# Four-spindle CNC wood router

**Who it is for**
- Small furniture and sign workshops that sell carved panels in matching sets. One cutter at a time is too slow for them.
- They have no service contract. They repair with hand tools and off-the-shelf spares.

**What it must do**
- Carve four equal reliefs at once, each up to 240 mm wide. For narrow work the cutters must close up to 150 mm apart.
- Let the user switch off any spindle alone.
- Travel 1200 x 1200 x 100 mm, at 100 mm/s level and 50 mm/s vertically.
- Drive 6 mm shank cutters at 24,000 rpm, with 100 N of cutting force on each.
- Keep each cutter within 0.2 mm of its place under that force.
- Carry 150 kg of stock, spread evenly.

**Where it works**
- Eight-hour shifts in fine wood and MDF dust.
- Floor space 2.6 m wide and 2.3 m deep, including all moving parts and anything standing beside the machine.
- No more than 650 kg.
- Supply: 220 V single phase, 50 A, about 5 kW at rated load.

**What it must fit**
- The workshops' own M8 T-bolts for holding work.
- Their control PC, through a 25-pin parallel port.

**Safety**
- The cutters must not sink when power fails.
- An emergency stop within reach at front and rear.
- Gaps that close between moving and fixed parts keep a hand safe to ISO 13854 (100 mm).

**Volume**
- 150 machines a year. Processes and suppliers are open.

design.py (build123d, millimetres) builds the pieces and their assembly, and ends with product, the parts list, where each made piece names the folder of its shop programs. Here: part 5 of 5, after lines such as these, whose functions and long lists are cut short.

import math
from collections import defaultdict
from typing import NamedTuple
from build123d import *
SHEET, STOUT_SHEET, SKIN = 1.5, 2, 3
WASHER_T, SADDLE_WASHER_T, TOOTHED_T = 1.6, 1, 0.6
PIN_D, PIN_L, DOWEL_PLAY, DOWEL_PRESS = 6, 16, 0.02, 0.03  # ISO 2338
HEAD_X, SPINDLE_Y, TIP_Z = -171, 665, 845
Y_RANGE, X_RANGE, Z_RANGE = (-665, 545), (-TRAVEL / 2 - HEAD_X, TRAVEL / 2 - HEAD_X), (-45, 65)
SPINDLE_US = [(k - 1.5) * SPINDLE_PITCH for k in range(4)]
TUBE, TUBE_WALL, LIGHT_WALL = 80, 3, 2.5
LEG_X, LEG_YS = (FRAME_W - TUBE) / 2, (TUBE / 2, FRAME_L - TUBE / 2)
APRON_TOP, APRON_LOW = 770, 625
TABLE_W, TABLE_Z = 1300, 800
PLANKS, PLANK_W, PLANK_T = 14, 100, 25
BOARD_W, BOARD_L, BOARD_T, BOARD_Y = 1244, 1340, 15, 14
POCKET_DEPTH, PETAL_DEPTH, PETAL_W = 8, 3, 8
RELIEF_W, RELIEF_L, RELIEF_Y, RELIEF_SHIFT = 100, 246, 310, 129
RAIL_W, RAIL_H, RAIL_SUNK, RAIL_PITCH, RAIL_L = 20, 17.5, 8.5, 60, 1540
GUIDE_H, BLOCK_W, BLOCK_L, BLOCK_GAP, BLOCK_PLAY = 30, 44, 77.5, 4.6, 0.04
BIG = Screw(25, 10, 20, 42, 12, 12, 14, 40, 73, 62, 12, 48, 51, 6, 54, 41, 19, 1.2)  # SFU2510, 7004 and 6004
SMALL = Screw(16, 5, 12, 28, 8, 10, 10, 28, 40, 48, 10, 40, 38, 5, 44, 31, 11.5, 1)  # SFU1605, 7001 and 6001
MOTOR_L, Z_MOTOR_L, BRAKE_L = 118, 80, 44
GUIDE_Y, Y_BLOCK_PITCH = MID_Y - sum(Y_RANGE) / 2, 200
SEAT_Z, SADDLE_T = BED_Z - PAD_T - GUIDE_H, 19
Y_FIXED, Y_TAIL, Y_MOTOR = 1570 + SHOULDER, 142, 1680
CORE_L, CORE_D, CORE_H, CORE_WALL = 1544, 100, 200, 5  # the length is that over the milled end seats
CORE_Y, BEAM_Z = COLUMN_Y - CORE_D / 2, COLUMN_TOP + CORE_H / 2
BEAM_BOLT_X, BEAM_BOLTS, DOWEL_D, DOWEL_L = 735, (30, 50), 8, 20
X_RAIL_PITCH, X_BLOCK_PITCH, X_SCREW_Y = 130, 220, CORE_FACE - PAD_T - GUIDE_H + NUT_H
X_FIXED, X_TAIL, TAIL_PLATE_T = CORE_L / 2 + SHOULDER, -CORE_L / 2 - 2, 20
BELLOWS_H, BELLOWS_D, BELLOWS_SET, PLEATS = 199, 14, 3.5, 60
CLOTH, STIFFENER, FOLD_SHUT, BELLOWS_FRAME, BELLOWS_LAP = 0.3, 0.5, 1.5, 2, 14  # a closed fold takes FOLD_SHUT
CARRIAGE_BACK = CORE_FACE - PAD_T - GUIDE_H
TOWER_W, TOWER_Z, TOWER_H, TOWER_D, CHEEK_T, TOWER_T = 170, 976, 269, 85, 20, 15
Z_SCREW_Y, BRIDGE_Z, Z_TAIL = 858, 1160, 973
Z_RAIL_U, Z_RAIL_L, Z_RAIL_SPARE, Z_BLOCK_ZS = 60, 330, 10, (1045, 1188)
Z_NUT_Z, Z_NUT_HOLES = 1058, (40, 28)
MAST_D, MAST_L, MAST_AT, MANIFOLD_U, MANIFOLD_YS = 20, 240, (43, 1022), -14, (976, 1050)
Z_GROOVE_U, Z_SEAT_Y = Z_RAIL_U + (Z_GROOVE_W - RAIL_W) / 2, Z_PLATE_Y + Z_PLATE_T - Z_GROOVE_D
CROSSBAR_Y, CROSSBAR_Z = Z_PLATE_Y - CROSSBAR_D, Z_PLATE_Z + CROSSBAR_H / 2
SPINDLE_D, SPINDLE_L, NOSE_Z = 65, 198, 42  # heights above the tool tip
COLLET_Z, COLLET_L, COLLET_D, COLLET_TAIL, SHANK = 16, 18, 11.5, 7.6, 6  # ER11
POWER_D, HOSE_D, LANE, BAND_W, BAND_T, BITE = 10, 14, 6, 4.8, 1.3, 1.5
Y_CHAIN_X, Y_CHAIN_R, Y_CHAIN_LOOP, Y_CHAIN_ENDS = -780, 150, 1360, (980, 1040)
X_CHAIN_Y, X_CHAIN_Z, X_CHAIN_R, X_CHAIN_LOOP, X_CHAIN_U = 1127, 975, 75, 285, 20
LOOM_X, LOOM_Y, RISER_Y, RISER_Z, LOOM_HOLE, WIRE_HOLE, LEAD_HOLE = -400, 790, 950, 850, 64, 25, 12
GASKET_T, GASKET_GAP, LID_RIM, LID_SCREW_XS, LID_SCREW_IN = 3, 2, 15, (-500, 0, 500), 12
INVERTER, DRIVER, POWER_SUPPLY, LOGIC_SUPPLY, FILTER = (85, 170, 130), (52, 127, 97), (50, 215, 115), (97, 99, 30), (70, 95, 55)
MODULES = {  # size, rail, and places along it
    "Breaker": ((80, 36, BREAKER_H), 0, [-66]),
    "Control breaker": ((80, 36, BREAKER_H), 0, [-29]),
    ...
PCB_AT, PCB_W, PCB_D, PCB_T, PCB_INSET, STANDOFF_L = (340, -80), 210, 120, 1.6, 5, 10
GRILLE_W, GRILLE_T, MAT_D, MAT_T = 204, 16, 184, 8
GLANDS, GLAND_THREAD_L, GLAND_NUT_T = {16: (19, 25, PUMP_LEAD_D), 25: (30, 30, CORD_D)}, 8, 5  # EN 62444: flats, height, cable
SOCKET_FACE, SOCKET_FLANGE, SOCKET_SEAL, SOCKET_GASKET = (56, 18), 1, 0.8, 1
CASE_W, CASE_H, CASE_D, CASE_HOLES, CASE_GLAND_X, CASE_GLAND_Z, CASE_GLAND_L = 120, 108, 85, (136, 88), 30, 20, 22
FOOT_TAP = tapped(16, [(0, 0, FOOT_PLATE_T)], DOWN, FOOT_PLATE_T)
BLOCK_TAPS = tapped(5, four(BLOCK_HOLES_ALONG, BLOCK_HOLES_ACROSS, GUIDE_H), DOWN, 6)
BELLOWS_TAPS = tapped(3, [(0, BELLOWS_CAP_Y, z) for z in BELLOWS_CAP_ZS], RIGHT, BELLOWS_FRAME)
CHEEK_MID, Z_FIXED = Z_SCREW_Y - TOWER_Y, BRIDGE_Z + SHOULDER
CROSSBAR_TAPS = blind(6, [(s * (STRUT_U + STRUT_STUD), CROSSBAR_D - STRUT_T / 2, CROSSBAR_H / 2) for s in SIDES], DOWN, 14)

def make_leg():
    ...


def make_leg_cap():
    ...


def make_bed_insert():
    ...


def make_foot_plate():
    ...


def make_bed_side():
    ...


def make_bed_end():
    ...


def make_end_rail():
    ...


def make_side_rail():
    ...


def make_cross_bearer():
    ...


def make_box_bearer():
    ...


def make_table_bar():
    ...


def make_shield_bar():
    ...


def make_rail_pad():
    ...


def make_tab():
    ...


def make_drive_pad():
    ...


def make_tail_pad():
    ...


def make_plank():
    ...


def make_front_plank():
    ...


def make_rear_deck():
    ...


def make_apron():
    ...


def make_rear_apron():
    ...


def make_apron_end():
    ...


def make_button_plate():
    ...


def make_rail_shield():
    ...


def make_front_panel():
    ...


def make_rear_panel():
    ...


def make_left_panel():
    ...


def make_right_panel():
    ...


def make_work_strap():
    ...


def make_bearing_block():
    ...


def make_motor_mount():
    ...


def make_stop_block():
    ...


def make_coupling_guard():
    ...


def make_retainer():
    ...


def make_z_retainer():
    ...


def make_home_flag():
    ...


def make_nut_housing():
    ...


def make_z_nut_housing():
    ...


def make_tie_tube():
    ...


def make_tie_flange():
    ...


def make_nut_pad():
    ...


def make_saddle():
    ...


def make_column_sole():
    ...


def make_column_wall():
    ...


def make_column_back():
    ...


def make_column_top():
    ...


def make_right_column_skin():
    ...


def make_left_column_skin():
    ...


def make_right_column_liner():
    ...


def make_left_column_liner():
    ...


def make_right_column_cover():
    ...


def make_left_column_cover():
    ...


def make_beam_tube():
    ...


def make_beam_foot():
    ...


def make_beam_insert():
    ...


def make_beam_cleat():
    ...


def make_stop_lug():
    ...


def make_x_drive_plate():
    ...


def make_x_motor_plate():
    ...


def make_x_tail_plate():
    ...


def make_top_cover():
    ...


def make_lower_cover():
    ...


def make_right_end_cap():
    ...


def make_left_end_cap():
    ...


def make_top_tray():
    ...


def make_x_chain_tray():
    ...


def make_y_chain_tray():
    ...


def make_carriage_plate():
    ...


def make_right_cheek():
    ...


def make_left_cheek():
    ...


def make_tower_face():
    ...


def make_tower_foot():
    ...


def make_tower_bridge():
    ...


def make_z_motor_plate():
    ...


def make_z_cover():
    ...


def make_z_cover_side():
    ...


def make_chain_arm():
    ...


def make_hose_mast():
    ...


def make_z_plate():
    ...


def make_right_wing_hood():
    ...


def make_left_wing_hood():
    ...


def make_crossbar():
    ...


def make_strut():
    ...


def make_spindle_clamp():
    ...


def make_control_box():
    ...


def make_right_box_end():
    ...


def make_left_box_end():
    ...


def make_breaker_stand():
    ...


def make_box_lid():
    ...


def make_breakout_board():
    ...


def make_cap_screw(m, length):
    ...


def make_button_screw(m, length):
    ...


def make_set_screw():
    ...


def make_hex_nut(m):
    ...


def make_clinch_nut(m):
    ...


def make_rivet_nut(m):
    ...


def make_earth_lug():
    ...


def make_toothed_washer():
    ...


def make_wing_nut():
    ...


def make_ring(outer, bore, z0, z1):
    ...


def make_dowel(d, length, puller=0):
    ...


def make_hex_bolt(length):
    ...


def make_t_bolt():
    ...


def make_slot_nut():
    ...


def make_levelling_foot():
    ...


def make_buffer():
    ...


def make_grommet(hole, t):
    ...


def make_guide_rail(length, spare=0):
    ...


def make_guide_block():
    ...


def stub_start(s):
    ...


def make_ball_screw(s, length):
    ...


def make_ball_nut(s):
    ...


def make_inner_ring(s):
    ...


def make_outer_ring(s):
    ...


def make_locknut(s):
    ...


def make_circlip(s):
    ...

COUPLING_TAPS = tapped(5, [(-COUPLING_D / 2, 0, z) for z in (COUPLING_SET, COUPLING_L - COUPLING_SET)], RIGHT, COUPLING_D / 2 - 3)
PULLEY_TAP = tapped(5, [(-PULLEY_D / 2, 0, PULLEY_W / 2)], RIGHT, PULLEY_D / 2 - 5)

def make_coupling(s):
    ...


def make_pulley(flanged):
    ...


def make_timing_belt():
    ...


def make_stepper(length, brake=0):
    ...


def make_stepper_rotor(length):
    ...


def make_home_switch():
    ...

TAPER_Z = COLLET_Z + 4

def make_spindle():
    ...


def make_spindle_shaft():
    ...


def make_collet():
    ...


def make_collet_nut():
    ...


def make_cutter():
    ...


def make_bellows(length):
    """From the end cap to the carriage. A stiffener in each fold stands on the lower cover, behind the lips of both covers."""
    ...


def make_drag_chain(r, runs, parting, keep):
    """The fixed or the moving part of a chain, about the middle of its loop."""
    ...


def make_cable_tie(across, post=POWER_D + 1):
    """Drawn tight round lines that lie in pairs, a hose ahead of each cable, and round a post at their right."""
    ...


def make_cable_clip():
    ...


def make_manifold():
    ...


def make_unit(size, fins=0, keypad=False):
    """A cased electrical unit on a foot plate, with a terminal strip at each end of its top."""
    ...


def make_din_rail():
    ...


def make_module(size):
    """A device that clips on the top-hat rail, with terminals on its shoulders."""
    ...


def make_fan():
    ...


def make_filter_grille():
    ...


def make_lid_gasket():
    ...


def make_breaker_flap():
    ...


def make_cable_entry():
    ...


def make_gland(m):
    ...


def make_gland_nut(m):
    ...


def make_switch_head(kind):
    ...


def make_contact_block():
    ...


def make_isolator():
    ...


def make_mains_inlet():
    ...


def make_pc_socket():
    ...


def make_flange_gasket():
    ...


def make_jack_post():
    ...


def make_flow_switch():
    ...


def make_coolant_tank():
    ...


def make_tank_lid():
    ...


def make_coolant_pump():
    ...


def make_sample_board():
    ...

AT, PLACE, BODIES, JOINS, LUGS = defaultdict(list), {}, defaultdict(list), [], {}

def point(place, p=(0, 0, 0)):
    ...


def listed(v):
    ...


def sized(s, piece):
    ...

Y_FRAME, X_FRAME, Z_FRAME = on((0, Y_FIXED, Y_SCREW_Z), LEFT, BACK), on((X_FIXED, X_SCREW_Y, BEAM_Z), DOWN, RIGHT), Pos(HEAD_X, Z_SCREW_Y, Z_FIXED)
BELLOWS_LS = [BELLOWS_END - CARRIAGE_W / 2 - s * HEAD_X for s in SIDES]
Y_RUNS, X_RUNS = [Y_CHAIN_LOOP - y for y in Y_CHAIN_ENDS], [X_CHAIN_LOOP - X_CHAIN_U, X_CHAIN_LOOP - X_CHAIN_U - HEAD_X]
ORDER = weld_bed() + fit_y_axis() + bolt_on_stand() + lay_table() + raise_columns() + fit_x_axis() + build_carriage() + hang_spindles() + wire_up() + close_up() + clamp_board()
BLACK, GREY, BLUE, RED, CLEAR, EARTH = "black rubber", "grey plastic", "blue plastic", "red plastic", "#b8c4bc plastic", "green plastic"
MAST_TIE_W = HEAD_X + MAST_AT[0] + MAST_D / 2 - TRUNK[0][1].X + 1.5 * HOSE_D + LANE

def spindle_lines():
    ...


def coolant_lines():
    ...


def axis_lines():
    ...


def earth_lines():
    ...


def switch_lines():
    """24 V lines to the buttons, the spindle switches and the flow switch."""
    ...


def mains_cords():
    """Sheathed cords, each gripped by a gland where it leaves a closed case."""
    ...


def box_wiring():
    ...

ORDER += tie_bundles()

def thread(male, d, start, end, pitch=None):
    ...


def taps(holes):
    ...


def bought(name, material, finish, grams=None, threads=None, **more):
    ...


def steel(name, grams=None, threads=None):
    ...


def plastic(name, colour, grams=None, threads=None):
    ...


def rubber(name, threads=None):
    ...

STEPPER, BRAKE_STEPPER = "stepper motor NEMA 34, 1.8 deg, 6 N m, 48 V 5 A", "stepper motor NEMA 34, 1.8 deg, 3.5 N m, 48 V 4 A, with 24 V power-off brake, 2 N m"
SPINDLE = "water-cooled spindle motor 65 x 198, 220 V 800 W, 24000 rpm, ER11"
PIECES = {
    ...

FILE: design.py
    **{name: rubber(f"cable grommet {hole} x {t}") for name, hole, t in (("Column grommet", LOOM_HOLE, SKIN), ("Bed grommet", WIRE_HOLE, TUBE_WALL), ("Panel grommet", LOOM_HOLE, SHEET),
                                                                         ("Beam grommet", WIRE_HOLE, CORE_WALL), ("Lead grommet", LEAD_HOLE, CORE_WALL), ("Small grommet", WIRE_HOLE, SHEET))},
    "Guide rail": steel("linear guide rail HGR20 x 1540", 3400),
    "Z guide rail": steel("linear guide rail HGR20 x 340", 750),
    "Guide block": steel("linear guide ball block HGH20CA", 300, taps(BLOCK_TAPS)),
    "Y ball screw": steel("ball screw SFU2510", 5300, [thread(True, BIG.journal, 2 * BIG.bearing_w - 2, stub_start(BIG), 1)]),
    "X ball screw": steel("ball screw SFU2510", 5700, [thread(True, BIG.journal, 2 * BIG.bearing_w - 2, stub_start(BIG), 1)]),
    "Ball nut": steel("ball screw SFU2510", 560),
    "Z ball screw": steel("ball screw SFU1605", 320, [thread(True, SMALL.journal, 2 * SMALL.bearing_w - 2, stub_start(SMALL), 1)]),
    "Z ball nut": steel("ball screw SFU1605", 190),
    **{sized(s, f"{kind} bearing {ring}"): steel(name, grams * share) for ring, share in (("inner", 0.4), ("outer", 0.6)) for s, kind, name, grams in
       ((BIG, "Thrust", "angular contact ball bearing 7004-B-2RS", 70), (BIG, "Tail", "ball bearing 6004-2RS", 70),
        (SMALL, "Thrust", "angular contact ball bearing 7001-B-2RS", 20), (SMALL, "Tail", "ball bearing 6001-2RS", 20))},
    **{sized(s, "Locknut"): steel(f"self-locking bearing nut M{s.journal} x 1", None, [thread(False, s.journal, 0, s.thread_l - 2, 1)]) for s in (BIG, SMALL)},
    **{sized(s, "Circlip"): bought(f"circlip DIN 471 {s.journal}", "spring steel", "blackened steel") for s in (BIG, SMALL)},
    **{sized(s, "Coupling"): bought(f"jaw coupling 40 x 50, bores {s.stub} and 14", "aluminium", "aluminium", 140, taps(COUPLING_TAPS)) for s in (BIG, SMALL)},
    "Pulley": bought("timing pulley HTD 5M, 24 teeth, bore 14, with flanges", "aluminium", "aluminium", 45, taps(PULLEY_TAP)),
    "Plain pulley": bought("timing pulley HTD 5M, 24 teeth, bore 14", "aluminium", "aluminium", 40, taps(PULLEY_TAP)),
    "Timing belt": rubber("timing belt HTD 280-5M-15"),
    "Stepper": bought(STEPPER, "steel", "black paint", 2700),
    "Stepper rotor": steel(STEPPER, 1100),
    "Brake stepper": bought(BRAKE_STEPPER, "steel", "black paint", 2400),
    "Brake stepper rotor": steel(BRAKE_STEPPER, 700),
    "Home switch": plastic("inductive proximity sensor, top sensing, flush, range 5 mm, NPN 24 V", "orange", 40),
    "Spindle": bought(SPINDLE, "stainless steel 304", "stainless steel", 2250),
    "Spindle shaft": steel(SPINDLE, 600, [thread(True, 14, NOSE_Z - 6, TAPER_Z + 2, 0.75)]),
    "Collet": bought("collet ER11, 6 mm", "spring steel", "steel"),
    "Collet nut": bought("collet nut ER11-A", "steel", "blackened steel", None, [thread(False, 14, COLLET_Z + 14, TAPER_Z, 0.75)]),
    "Cutter": steel("engraving cutter 6 mm, 30 deg"),
    **{f"{hand} bellows": bought(f"pleated way cover {BELLOWS_H} x {BELLOWS_D} with stiffeners and steel end frames, {PLEATS * FOLD_SHUT + 2 * BELLOWS_FRAME:g} to 1400 long, {hand.lower()}",
                                 "fabric", "#0c1412 fabric", 400, taps(BELLOWS_TAPS)) for hand in ("Left", "Right")},
    **{f"{axis} chain {part} run": plastic(f"drag chain 25 x 57, R{r}, with strain-relief end brackets", "black") for axis, r in (("Y", Y_CHAIN_R), ("X", X_CHAIN_R)) for part in ("fixed", "moving")},
    "Cable tie": plastic("cable tie 4.8 x 120", "white"),
    "Bundle tie": plastic("cable tie 4.8 x 160", "white"),
    "Mast tie": plastic("cable tie 4.8 x 250", "white"),
    "Manifold": bought("water manifold with cap-nut unions, one 10 x 8 and two 14 x 8", "brass", "brass", 160),
    "Inverter": plastic("frequency inverter 220 V 1.5 kW 400 Hz, with speed input and fault contact", "dark grey", 1200),
    "Stepper driver": plastic("stepper driver DM860T, 80 V 7.2 A, with alarm output", "#1a6fa8", 600),
    "Drive supply": bought("power supply 220 V to 48 V 600 W", "aluminium", "aluminium", 1100),
    "Logic supply": bought("power supply 220 V to 24 V 75 W", "aluminium", "aluminium", 300),
    "Mains filter": steel("mains filter 250 V 50 A", 600),
    "DIN rail": bought("DIN rail 35 x 7.5", "steel", "zinc steel"),
    "Breaker": plastic("clip-on circuit breaker with residual-current trip, two poles, C50, 30 mA", "white", 240),
    "Control breaker": plastic("clip-on circuit breaker, two poles, C6", "white", 220),
    "Branch breaker": plastic("clip-on circuit breaker, one pole and neutral, C13", "white", 120),
    "Contactor": plastic("clip-on contactor 63 A, coil 24 V, with auxiliary contacts", "light grey", 620),
    "Run relay": plastic("clip-on relay 24 V with socket", "dark grey", 90),
    "Terminal row": plastic("clip-on terminal block, sixteen ways, 76 A", "grey", 140),
    "Fan": plastic("fan 180 x 60 with finger guard and plug, 24 V 20 W", "black", 600),
    "Filter grille": plastic("filter grille 204 x 204, IP54", "light grey"),
    "Filter mat": bought("air filter mat G4", "foam", "white fabric", 10),
    "Lid gasket": bought(f"self-adhesive EPDM foam gasket, {GASKET_T} thick", "foam", BLACK),
    "Breaker flap": bought("hinged window for ten modules, IP65", "PC", "grey plastic"),
    "Cable entry": plastic("cable entry plate with strain-relief inserts, IP65", "black"),
    **{f"Gland M{m}": plastic(f"cable gland M{m} x 1.5, IP68", "grey", None, [thread(True, m, 0, -GLAND_THREAD_L, 1.5)]) for m in GLANDS},
    **{f"Gland nut M{m}": plastic(f"gland lock nut M{m} x 1.5", "grey", None, [thread(False, m, 0, GLAND_NUT_T, 1.5)]) for m in GLANDS},
    "Stop button": plastic("emergency stop button 22 mm, latching", "red", 40, [thread(True, 22, 0, -14, 1)]),
    "Start button": plastic("push button 22 mm", "green", 20, [thread(True, 22, 0, -14, 1)]),
    "Spindle switch": plastic("selector switch 22 mm, two positions", "black", 25, [thread(True, 22, 0, -14, 1)]),
    "Isolator handle": plastic("isolator handle 22 mm, lockable", "yellow", 60, [thread(True, 22, 0, -14, 1)]),
    "Contact block": plastic("switch contact block 24 V 6 A", "dark grey", 35, [thread(False, 22, 0, -16, 1)]),
    "Isolator": plastic("isolator switch in a closed case with cable glands, IP65, two poles, 220 V 63 A", "light grey", 650, [thread(False, 22, CASE_D, CASE_D - 16, 1)]),
    "Mains inlet": plastic("mains inlet IEC 60309 in a closed case with cable gland, IP67, 220 V 63 A, with earth", "blue", 850),
    "PC socket": steel("socket DB25, IP67", 15),
    "Flange gasket": rubber(f"gasket for a DB25 flange, {SOCKET_GASKET} thick"),
    "Jack post": steel("D-sub jack post 4-40, stud M3 x 13", None, [thread(True, 3, 0, -13)]),
    "Flow switch": plastic("coolant flow switch 24 V, with unions 10 x 8", "black", 70),
    "Coolant tank": bought("plastic box, 40 litres", "PP", "#14707c plastic"),
    "Tank lid": bought("lid of a 40 litre box", "PP", "#4fb5b5 plastic"),
    "Coolant pump": plastic("submersible pump 220 V 75 W, with union 10 x 8", "black", 1200),
    "Sample board": bought("MDF work piece, 15 thick", "MDF", "#d8c0a4 MDF", prop=True),
}
PIECES["Foot plate"]["threads"], PIECES["Crossbar"]["threads"] = taps(FOOT_TAP), taps(CROSSBAR_TAPS)


def copies(piece, part):
    return [place * part for place in AT[piece]]


if __name__ == "__main__":
    assembly = Compound(children=[
        *copies("Bed side", make_bed_side()),  # Bed side
        *copies("Bed end", make_bed_end()),  # Bed end
        *copies("Bed insert", make_bed_insert()),  # Bed insert
        *copies("Cross bearer", make_cross_bearer()),  # Cross bearer
        *copies("Table bar", make_table_bar()),  # Table bar
        *copies("Tail pad", make_tail_pad()),  # Tail pad
        *copies("Drive pad", make_drive_pad()),  # Drive pad
        *copies("Rail pad", make_rail_pad()),  # Rail pad
        *copies("Shield bar", make_shield_bar()),  # Shield bar
        *copies("Nut housing", make_nut_housing()),  # Nut housing
        *copies("Home flag", make_home_flag()),  # Home flag
        *copies("Bearing block", make_bearing_block()),  # Bearing block
        *copies("Retainer", make_retainer()),  # Retainer
        *copies("Stop block", make_stop_block()),  # Stop block
        *copies("Motor mount", make_motor_mount()),  # Motor mount
        *copies("Coupling guard", make_coupling_guard()),  # Coupling guard
        *copies("Leg", make_leg()),  # Leg
        *copies("Side rail", make_side_rail()),  # Side rail
        *copies("End rail", make_end_rail()),  # End rail
        *copies("Leg cap", make_leg_cap()),  # Leg cap
        *copies("Foot plate", make_foot_plate()),  # Foot plate
        *copies("Box bearer", make_box_bearer()),  # Box bearer
        *copies("Tab", make_tab()),  # Tab
        *copies("Rail shield", make_rail_shield()),  # Rail shield
        *copies("Apron", make_apron()),  # Apron
        *copies("Button plate", make_button_plate()),  # Button plate
        *copies("Apron end", make_apron_end()),  # Apron end
        *copies("Rear apron", make_rear_apron()),  # Rear apron
        *copies("Front plank", make_front_plank()),  # Front plank
        *copies("Plank", make_plank()),  # Plank
        *copies("Rear deck", make_rear_deck()),  # Rear deck
        *copies("Saddle", make_saddle()),  # Saddle
        *copies("Column sole", make_column_sole()),  # Column sole
        *copies("Column wall", make_column_wall()),  # Column wall
        *copies("Column top", make_column_top()),  # Column top
        *copies("Column back", make_column_back()),  # Column back
        *copies("Left column skin", make_left_column_skin()),  # Left column skin
        *copies("Left column liner", make_left_column_liner()),  # Left column liner
        *copies("Column tab", make_tab()),  # Column tab
        *copies("Right column skin", make_right_column_skin()),  # Right column skin
        *copies("Right column liner", make_right_column_liner()),  # Right column liner
        *copies("Tie tube", make_tie_tube()),  # Tie tube
        *copies("Tie flange", make_tie_flange()),  # Tie flange
        *copies("Nut pad", make_nut_pad()),  # Nut pad
        *copies("Beam tube", make_beam_tube()),  # Beam tube
        *copies("Beam insert", make_beam_insert()),  # Beam insert
        *copies("Beam cleat", make_beam_cleat()),  # Beam cleat
        *copies("Stop lug", make_stop_lug()),  # Stop lug
        *copies("Beam foot", make_beam_foot()),  # Beam foot
        *copies("X drive plate", make_x_drive_plate()),  # X drive plate
        *copies("X tail plate", make_x_tail_plate()),  # X tail plate
        *copies("X motor plate", make_x_motor_plate()),  # X motor plate
        *copies("Carriage plate", make_carriage_plate()),  # Carriage plate
        *copies("Left cheek", make_left_cheek()),  # Left cheek
        *copies("Right cheek", make_right_cheek()),  # Right cheek
        *copies("Tower foot", make_tower_foot()),  # Tower foot
        *copies("Lower cover", make_lower_cover()),  # Lower cover
        *copies("Z nut housing", make_z_nut_housing()),  # Z nut housing
        *copies("Tower bridge", make_tower_bridge()),  # Tower bridge
        *copies("Z retainer", make_z_retainer()),  # Z retainer
        *copies("Z motor plate", make_z_motor_plate()),  # Z motor plate
        *copies("Tower face", make_tower_face()),  # Tower face
        *copies("Chain arm", make_chain_arm()),  # Chain arm
        *copies("Hose mast", make_hose_mast()),  # Hose mast
        *copies("Z plate", make_z_plate()),  # Z plate
        *copies("Z cover", make_z_cover()),  # Z cover
        *copies("Z cover side", make_z_cover_side()),  # Z cover side
        *copies("Crossbar", make_crossbar()),  # Crossbar
        *copies("Left wing hood", make_left_wing_hood()),  # Left wing hood
        *copies("Strut", make_strut()),  # Strut
        *copies("Right wing hood", make_right_wing_hood()),  # Right wing hood
        *copies("Spindle clamp", make_spindle_clamp()),  # Spindle clamp
        *copies("Rear panel", make_rear_panel()),  # Rear panel
        *copies("Control box", make_control_box()),  # Control box
        *copies("Left box end", make_left_box_end()),  # Left box end
        *copies("Right box end", make_right_box_end()),  # Right box end
        *copies("Breakout board", make_breakout_board()),  # Breakout board
        *copies("Breaker stand", make_breaker_stand()),  # Breaker stand
        *copies("Left panel", make_left_panel()),  # Left panel
        *copies("Right panel", make_right_panel()),  # Right panel
        *copies("Y chain tray", make_y_chain_tray()),  # Y chain tray
        *copies("X chain tray", make_x_chain_tray()),  # X chain tray
        *copies("Box lid", make_box_lid()),  # Box lid
        *copies("Top cover", make_top_cover()),  # Top cover
        *copies("Top tray", make_top_tray()),  # Top tray
        *copies("Left end cap", make_left_end_cap()),  # Left end cap
        *copies("Left column cover", make_left_column_cover()),  # Left column cover
        *copies("Right end cap", make_right_end_cap()),  # Right end cap
        *copies("Right column cover", make_right_column_cover()),  # Right column cover
        *copies("Front panel", make_front_panel()),  # Front panel
        *copies("Work strap", make_work_strap()),  # Work strap
        *copies("Guide rail", make_guide_rail(RAIL_L)),  # Guide rail
        *copies("Guide block", make_guide_block()),  # Guide block
        *copies("Home switch", make_home_switch()),  # Home switch
        *copies("Toothed washer", make_toothed_washer()),  # Toothed washer
        *copies("Earth lug", make_earth_lug()),  # Earth lug
        *copies("Small dowel", make_dowel(PIN_D, PIN_L)),  # Small dowel
        *copies("Ball nut", make_ball_nut(BIG)),  # Ball nut
        *copies("Y ball screw", make_ball_screw(BIG, Y_FIXED - Y_TAIL)),  # Y ball screw
        *copies("Thrust bearing inner", make_inner_ring(BIG)),  # Thrust bearing inner
        *copies("Thrust bearing outer", make_outer_ring(BIG)),  # Thrust bearing outer
        *copies("Locknut", make_locknut(BIG)),  # Locknut
        *copies("Coupling", make_coupling(BIG)),  # Coupling
        *copies("Set screw", make_set_screw()),  # Set screw
        *copies("Tail bearing inner", make_inner_ring(BIG)),  # Tail bearing inner
        *copies("Tail bearing outer", make_outer_ring(BIG)),  # Tail bearing outer
        *copies("Circlip", make_circlip(BIG)),  # Circlip
        *copies("Buffer", make_buffer()),  # Buffer
        *copies("Stepper", make_stepper(MOTOR_L)),  # Stepper
        *copies("Stepper rotor", make_stepper_rotor(MOTOR_L)),  # Stepper rotor
        *copies("Nut M16", make_hex_nut(16)),  # Nut M16
        *copies("Levelling foot", make_levelling_foot()),  # Levelling foot
        *copies("Clinch nut M5", make_clinch_nut(5)),  # Clinch nut M5
        *copies("Stop button", make_switch_head("stop")),  # Stop button
        *copies("Contact block", make_contact_block()),  # Contact block
        *copies("Start button", make_switch_head("start")),  # Start button
        *copies("Bed grommet", make_grommet(WIRE_HOLE, TUBE_WALL)),  # Bed grommet
        *copies("Rivet nut M5", make_rivet_nut(5)),  # Rivet nut M5
        *copies("Spindle switch", make_switch_head("selector")),  # Spindle switch
        *copies("Isolator", make_isolator()),  # Isolator
        *copies("Nut M4", make_hex_nut(4)),  # Nut M4
        *copies("Mains inlet", make_mains_inlet()),  # Mains inlet
        *copies("Isolator handle", make_switch_head("isolator")),  # Isolator handle
        *copies("Spacer", make_ring(10, 5.3, 0, TABLE_Z - PLANK_T - APRON_TOP)),  # Spacer
        *copies("T bolt", make_t_bolt()),  # T bolt
        *copies("Column grommet", make_grommet(LOOM_HOLE, SKIN)),  # Column grommet
        *copies("Dowel", make_dowel(DOWEL_D, DOWEL_L)),  # Dowel
        *copies("Beam grommet", make_grommet(WIRE_HOLE, CORE_WALL)),  # Beam grommet
        *copies("Lead grommet", make_grommet(LEAD_HOLE, CORE_WALL)),  # Lead grommet
        *copies("X ball screw", make_ball_screw(BIG, X_FIXED - X_TAIL)),  # X ball screw
        *copies("Saddle washer", make_ring(10, 5.3, 0, SADDLE_WASHER_T)),  # Saddle washer
        *copies("Small washer", make_ring(12, 6.4, 0, WASHER_T)),  # Small washer
        *copies("Plain pulley", make_pulley(flanged=False)),  # Plain pulley
        *copies("Pulley", make_pulley(flanged=True)),  # Pulley
        *copies("Timing belt", make_timing_belt()),  # Timing belt
        *copies("Trip bolt", make_hex_bolt(45)),  # Trip bolt
        *copies("Nut M8", make_hex_nut(8)),  # Nut M8
        *copies("Left bellows", make_bellows(BELLOWS_LS[0])),  # Left bellows
        *copies("Right bellows", make_bellows(BELLOWS_LS[1])),  # Right bellows
        *copies("Z ball nut", make_ball_nut(SMALL)),  # Z ball nut
        *copies("Z ball screw", make_ball_screw(SMALL, Z_FIXED - Z_TAIL)),  # Z ball screw
        *copies("Z thrust bearing inner", make_inner_ring(SMALL)),  # Z thrust bearing inner
        *copies("Z thrust bearing outer", make_outer_ring(SMALL)),  # Z thrust bearing outer
        *copies("Z locknut", make_locknut(SMALL)),  # Z locknut
        *copies("Z coupling", make_coupling(SMALL)),  # Z coupling
        *copies("Pull dowel", make_dowel(PIN_D, PIN_L / 2 + CHEEK_T, puller=4)),  # Pull dowel
        *copies("Z tail bearing inner", make_inner_ring(SMALL)),  # Z tail bearing inner
        *copies("Z tail bearing outer", make_outer_ring(SMALL)),  # Z tail bearing outer
        *copies("Z circlip", make_circlip(SMALL)),  # Z circlip
        *copies("Brake stepper", make_stepper(Z_MOTOR_L, BRAKE_L)),  # Brake stepper
        *copies("Brake stepper rotor", make_stepper_rotor(Z_MOTOR_L)),  # Brake stepper rotor
        *copies("Manifold", make_manifold()),  # Manifold
        *copies("Z guide rail", make_guide_rail(Z_RAIL_L, Z_RAIL_SPARE)),  # Z guide rail
        *copies("Small grommet", make_grommet(WIRE_HOLE, SHEET)),  # Small grommet
        *copies("Strut stud", make_ring(6, 0, -35, 0)),  # Strut stud
        *copies("Nut M6", make_hex_nut(6)),  # Nut M6
        *copies("Slot nut", make_slot_nut()),  # Slot nut
        *copies("Spindle", make_spindle()),  # Spindle
        *copies("Spindle shaft", make_spindle_shaft()),  # Spindle shaft
        *copies("Collet", make_collet()),  # Collet
        *copies("Collet nut", make_collet_nut()),  # Collet nut
        *copies("Cutter", make_cutter()),  # Cutter
        *copies("Standoff", make_ring(4.2, 3, 0, STANDOFF_L)),  # Standoff
        *copies("Earth stud", make_ring(5, 0, 0, 16)),  # Earth stud
        *copies("Clinch nut M4", make_clinch_nut(4)),  # Clinch nut M4
        *copies("Gland M25", make_gland(25)),  # Gland M25
        *copies("Gland nut M25", make_gland_nut(25)),  # Gland nut M25
        *copies("Gland M16", make_gland(16)),  # Gland M16
        *copies("Gland nut M16", make_gland_nut(16)),  # Gland nut M16
        *copies("Flange gasket", make_flange_gasket()),  # Flange gasket
        *copies("PC socket", make_pc_socket()),  # PC socket

        *copies("Jack post", make_jack_post()),  # Jack post
        *copies("Nut M3", make_hex_nut(3)),  # Nut M3
        *copies("Cable entry", make_cable_entry()),  # Cable entry
        *copies("Nut M5", make_hex_nut(5)),  # Nut M5
        *copies("DIN rail", make_din_rail()),  # DIN rail
        *copies("Breaker", make_module(MODULES["Breaker"][0])),  # Breaker
        *copies("Control breaker", make_module(MODULES["Control breaker"][0])),  # Control breaker
        *copies("Branch breaker", make_module(MODULES["Branch breaker"][0])),  # Branch breaker
        *copies("Contactor", make_module(MODULES["Contactor"][0])),  # Contactor
        *copies("Terminal row", make_module(MODULES["Terminal row"][0])),  # Terminal row
        *copies("Run relay", make_module(MODULES["Run relay"][0])),  # Run relay
        *copies("Inverter", make_unit(INVERTER, fins=30, keypad=True)),  # Inverter
        *copies("Stepper driver", make_unit(DRIVER, fins=25)),  # Stepper driver
        *copies("Drive supply", make_unit(POWER_SUPPLY, fins=25)),  # Drive supply
        *copies("Logic supply", make_unit(LOGIC_SUPPLY, fins=12)),  # Logic supply
        *copies("Mains filter", make_unit(FILTER)),  # Mains filter
        *copies("Cable clip", make_cable_clip()),  # Cable clip
        *copies("Panel grommet", make_grommet(LOOM_HOLE, SHEET)),  # Panel grommet
        *copies("Flow switch", make_flow_switch()),  # Flow switch
        *copies("Y chain fixed run", make_drag_chain(Y_CHAIN_R, Y_RUNS, -1, Keep.BOTTOM)),  # Y chain fixed run
        *copies("Y chain moving run", make_drag_chain(Y_CHAIN_R, Y_RUNS, -1, Keep.TOP)),  # Y chain moving run
        *copies("X chain fixed run", make_drag_chain(X_CHAIN_R, X_RUNS, 1, Keep.BOTTOM)),  # X chain fixed run
        *copies("X chain moving run", make_drag_chain(X_CHAIN_R, X_RUNS, 1, Keep.TOP)),  # X chain moving run
        *copies("Lid gasket", make_lid_gasket()),  # Lid gasket
        *copies("Fan", make_fan()),  # Fan
        *copies("Filter grille", make_filter_grille()),  # Filter grille
        *copies("Filter mat", make_ring(MAT_D, 0, 0, MAT_T)),  # Filter mat
        *copies("Breaker flap", make_breaker_flap()),  # Breaker flap
        *copies("Coolant tank", make_coolant_tank()),  # Coolant tank
        *copies("Coolant pump", make_coolant_pump()),  # Coolant pump
        *copies("Tank lid", make_tank_lid()),  # Tank lid
        *copies("Sample board", make_sample_board()),  # Sample board
        *copies("Heel screw", make_hex_bolt(20)),  # Heel screw
        *copies("Washer", make_ring(16, 8.4, 0, WASHER_T)),  # Washer
        *copies("Wing nut", make_wing_nut()),  # Wing nut
        *copies("Mast tie", make_cable_tie(MAST_TIE_W, MAST_D)),  # Mast tie
        *copies("Bundle tie", make_cable_tie(HOSE_D + 2 * LANE)),  # Bundle tie
        *copies("Cable tie", make_cable_tie(HOSE_D)),  # Cable tie
        *copies("Button screw M3x5", make_button_screw(3, 5)),  # Button screw M3x5
        *copies("Button screw M3x6", make_button_screw(3, 6)),  # Button screw M3x6
        *copies("Button screw M3x8", make_button_screw(3, 8)),  # Button screw M3x8
        *copies("Button screw M4x8", make_button_screw(4, 8)),  # Button screw M4x8
        *copies("Button screw M4x10", make_button_screw(4, 10)),  # Button screw M4x10
        *copies("Button screw M4x25", make_button_screw(4, 25)),  # Button screw M4x25
        *copies("Button screw M4x30", make_button_screw(4, 30)),  # Button screw M4x30
        *copies("Button screw M5x8", make_button_screw(5, 8)),  # Button screw M5x8
        *copies("Button screw M5x10", make_button_screw(5, 10)),  # Button screw M5x10
        *copies("Button screw M5x12", make_button_screw(5, 12)),  # Button screw M5x12
        *copies("Button screw M5x20", make_button_screw(5, 20)),  # Button screw M5x20
        *copies("Button screw M6x10", make_button_screw(6, 10)),  # Button screw M6x10
        *copies("Button screw M8x30", make_button_screw(8, 30)),  # Button screw M8x30
        *copies("Cap screw M3x16", make_cap_screw(3, 16)),  # Cap screw M3x16
        *copies("Cap screw M3x25", make_cap_screw(3, 25)),  # Cap screw M3x25
        *copies("Cap screw M4x12", make_cap_screw(4, 12)),  # Cap screw M4x12
        *copies("Cap screw M5x12", make_cap_screw(5, 12)),  # Cap screw M5x12
        *copies("Cap screw M5x16", make_cap_screw(5, 16)),  # Cap screw M5x16
        *copies("Cap screw M5x20", make_cap_screw(5, 20)),  # Cap screw M5x20
        *copies("Cap screw M5x25", make_cap_screw(5, 25)),  # Cap screw M5x25
        *copies("Cap screw M6x16", make_cap_screw(6, 16)),  # Cap screw M6x16
        *copies("Cap screw M6x20", make_cap_screw(6, 20)),  # Cap screw M6x20
        *copies("Cap screw M6x25", make_cap_screw(6, 25)),  # Cap screw M6x25
        *copies("Cap screw M8x20", make_cap_screw(8, 20)),  # Cap screw M8x20
        *copies("Cap screw M8x25", make_cap_screw(8, 25)),  # Cap screw M8x25
        *copies("Cap screw M8x30", make_cap_screw(8, 30)),  # Cap screw M8x30
        *copies("Cap screw M8x35", make_cap_screw(8, 35)),  # Cap screw M8x35
        *copies("Cap screw M8x55", make_cap_screw(8, 55)),  # Cap screw M8x55
        *copies("Cap screw M10x30", make_cap_screw(10, 30)),  # Cap screw M10x30
        *copies("Cap screw M12x30", make_cap_screw(12, 30)),  # Cap screw M12x30
        *copies("Cap screw M12x40", make_cap_screw(12, 40)),  # Cap screw M12x40
    ])

    y_force, z_force = 2000 * math.pi * 0.9 / BIG.lead, 2000 * math.pi * 0.9 / SMALL.lead  # newtons for each N m at the screw
    tips = [[HEAD_X + u, SPINDLE_Y, TIP_Z] for u in SPINDLE_US]
    relief = lambda x, y, turns: {"X": x - HEAD_X, "Y": RELIEF_Y + y - SPINDLE_Y, **{f"spindle {k}": 360 * turns for k in range(1, 5)}}
    carving_z = TABLE_Z + BOARD_T - POCKET_DEPTH + 0.5 - TIP_Z

    product = {
        "name": "Four-spindle CNC wood router",
        "yearly": 150,
        "pieces": PIECES,
        "bodies": BODIES,
        "joins": JOINS,
        "joints": [
            {"name": "Y", "type": "slide", "on": "base", "moves": "gantry", "at": [LEG_X, GUIDE_Y, SEAT_Z + GUIDE_H - RAIL_H / 2], "axis": [0, 1, 0], "range": Y_RANGE},
            {"name": "X", "type": "slide", "on": "gantry", "moves": "carriage", "at": [HEAD_X, CARRIAGE_BACK + GUIDE_H - RAIL_H / 2, BEAM_Z + X_RAIL_PITCH / 2], "axis": [1, 0, 0], "range": X_RANGE},
            {"name": "Z", "type": "slide", "on": "carriage", "moves": "slide", "at": [HEAD_X + Z_RAIL_U, Z_SEAT_Y + RAIL_H / 2, Z_NUT_Z], "axis": [0, 0, 1], "range": Z_RANGE},
            {"name": "Y screw", "type": "hinge", "on": "base", "moves": "Y screw", "at": listed(point(Y_FRAME)), "axis": [0, 1, 0]},
            {"name": "X screw", "type": "hinge", "on": "gantry", "moves": "X screw", "at": listed(point(X_FRAME)), "axis": [1, 0, 0]},
            {"name": "X motor", "type": "hinge", "on": "gantry", "moves": "X motor", "at": [X_FIXED, CORE_Y, BEAM_Z], "axis": [1, 0, 0]},
            {"name": "Z screw", "type": "hinge", "on": "carriage", "moves": "Z screw", "at": listed(point(Z_FRAME)), "axis": [0, 0, 1]},
            *[{"name": f"spindle {k}", "type": "hinge", "on": "slide", "moves": f"spindle {k}", "at": [x, y, CROSSBAR_Z], "axis": [0, 0, -1]} for k, (x, y, _) in enumerate(tips, 1)],
        ],
        "stops": [{"joint": joint, "at": at, "between": [mover, f"Buffer-{k}"]} for joint, ends, mover, buffers in
                  (("Y", Y_RANGE, "Nut housing-1", (1, 2)), ("X", X_RANGE, "Nut housing-2", (3, 4)), ("Z", Z_RANGE, "Z nut housing-1", (5, 7))) for at, k in zip(ends, buffers)],
        "couples": [
            {"follows": "Y screw", "drive": "Y", "ratio": -360 / BIG.lead, "between": ["Y ball screw-1", "Ball nut-1"], "unit": True},
            {"follows": "X screw", "drive": "X", "ratio": -360 / BIG.lead, "between": ["X ball screw-1", "Ball nut-2"], "unit": True},
            {"follows": "X motor", "drive": "X screw", "between": ["Pulley-1", "Plain pulley-1"], "belt": "Timing belt-1"},
            {"follows": "Z screw", "drive": "Z", "ratio": -360 / SMALL.lead, "between": ["Z ball screw-1", "Z ball nut-1"], "unit": True},
        ],
        "drives": [  # rated from the torque left at 600 rpm, peak from the pull-out torque at low speed
            {"joint": "Y", "by": ["Stepper-1", "Stepper rotor-1"], "rated": round(2 * y_force), "peak": round(4.2 * y_force), "speed": 100},
            {"joint": "X", "by": ["Stepper-2", "Stepper rotor-2"], "rated": round(2 * y_force), "peak": round(4.2 * y_force), "speed": 100},
            {"joint": "Z", "by": ["Brake stepper-1", "Brake stepper rotor-1"], "rated": round(1.4 * z_force), "peak": round(2.4 * z_force), "speed": 50, "brake": True},
            *[{"joint": f"spindle {k}", "by": [f"Spindle-{k}", f"Spindle shaft-{k}"], "rated": 0.32, "peak": 0.45, "speed": 24000 * 6} for k in range(1, 5)],
        ],
        "tools": [{"on": f"Collet nut-{k}", "at": tip, "payload_kg": 0.1} for k, tip in enumerate(tips, 1)],  # each collet carries one cutter
        "slings": [[f"{hand} bellows-1", "gantry", "carriage"] for hand in ("Left", "Right")],
        # Supply rails
        #   220 V 50 A: inlet, isolator, C50 breaker with 30 mA trip, and filter (3 x 10 mm2); from there the contactor, and by the C6 breaker the pump and the 24 V supply (0.8 A).
        #   220 V behind the contactor, each by its own C13 breaker (3 x 1.5 mm2): four inverters (8 A each, at a power factor of 0.6) and the 48 V supply (3.2 A). In all 36 A, 49 A at peak.
        #   Earth: the cord's third core to its own stud; from the second stud (6 mm2) to lid, left panel, bed and beam, and on to chain arm and Z plate. Each spindle has its cable's fourth core.
        #   48 V 12.5 A: three stepper drivers.   24 V 3.2 A: board, fan, contactor coil, run relay, brake, home switches (1.9 A in all).   5 V 0.1 A: made on the board.
        # Loads and inputs
        #   Spindles 1 to 4 (3.5 A): inverters 1 to 4, each by a shielded 4 x 1 mm2 cable through both chains. The board sets their speed by 0 to 10 V.
        #   The run relay starts each through its own spindle switch, which is turned off to park it or to change its cutter.
        #   X, Y and Z motors (5, 5 and 4 A): drivers 1 to 3, by 1 mm2 cores; X through the Y chain, Z through both. They have no encoders.
        #   Z brake (24 V 0.4 A): the board's brake output, an auxiliary contact of the contactor, and two more cores of the Z motor's cable.
        #   The board lets brake and run relay pull only while the PC's watchdog pulses come, the contactor is in, and the drivers have had 48 V and no alarm for 2 s.
        #   Home switches X, Y and Z: optocoupler inputs of the board, by 3 x 0.25 mm2. The controller's soft limits lie 5 short of each buffer.   Fan: 24 V supply.
        #   Both stop buttons and the flow switch lie in series with the contactor's coil. Either start button pulls it in; it holds by an auxiliary contact and the four inverters' fault contacts.
        #   When it drops, drivers and brake are dead, and the inverters ramp down in 5 s on the rotors' own energy. The spindles start again only on a new run command.
        # Coolant: pump, 10 x 8 tube, first manifold, 14 x 8 hoses through two pairs of spindles, second manifold, flow switch, tank; about 2.5 litres a minute.
        # A cable of several cores is one line from unit to unit
        "cables": spindle_lines() + coolant_lines() + axis_lines() + mains_cords() + switch_lines() + box_wiring() + earth_lines(),
        "order": ORDER,
        "beside": ["Coolant tank-1", "Tank lid-1", "Coolant pump-1"],  # the tank stands on the floor, and only its hoses and lead tie it to the machine
        "carries": [{"on": ["Front plank-1"] + [f"Plank-{k}" for k in range(1, PLANKS)], "newtons": 1500}],
        "show": [
            {"move": {**relief(-30, 100, 2), "Z": 30}, "seconds": 2.7},
            {"move": {**relief(-30, 100, 6), "Z": carving_z}, "seconds": 1.3},
            {"move": relief(-30, -100, 12), "seconds": 2, "steady": True},
            {"move": relief(30, -100, 14), "seconds": 0.6, "steady": True},
            {"move": relief(30, 100, 20), "seconds": 2, "steady": True},
            {"move": {**relief(30, 100, 22), "Z": 0}, "seconds": 0.7},
            {"move": relief(RELIEF_SHIFT - 30, 100, 24), "seconds": 0.7},
        ],
        "spec": {
            "grams": 495000 + 3500,
            "volts": 220,
            "watts": 5000,
            "loads": [{"on": f"Cutter-{k}", "newtons": 100, "way": [0, 1, 0]} for k in (1, 4)],
        },
    }
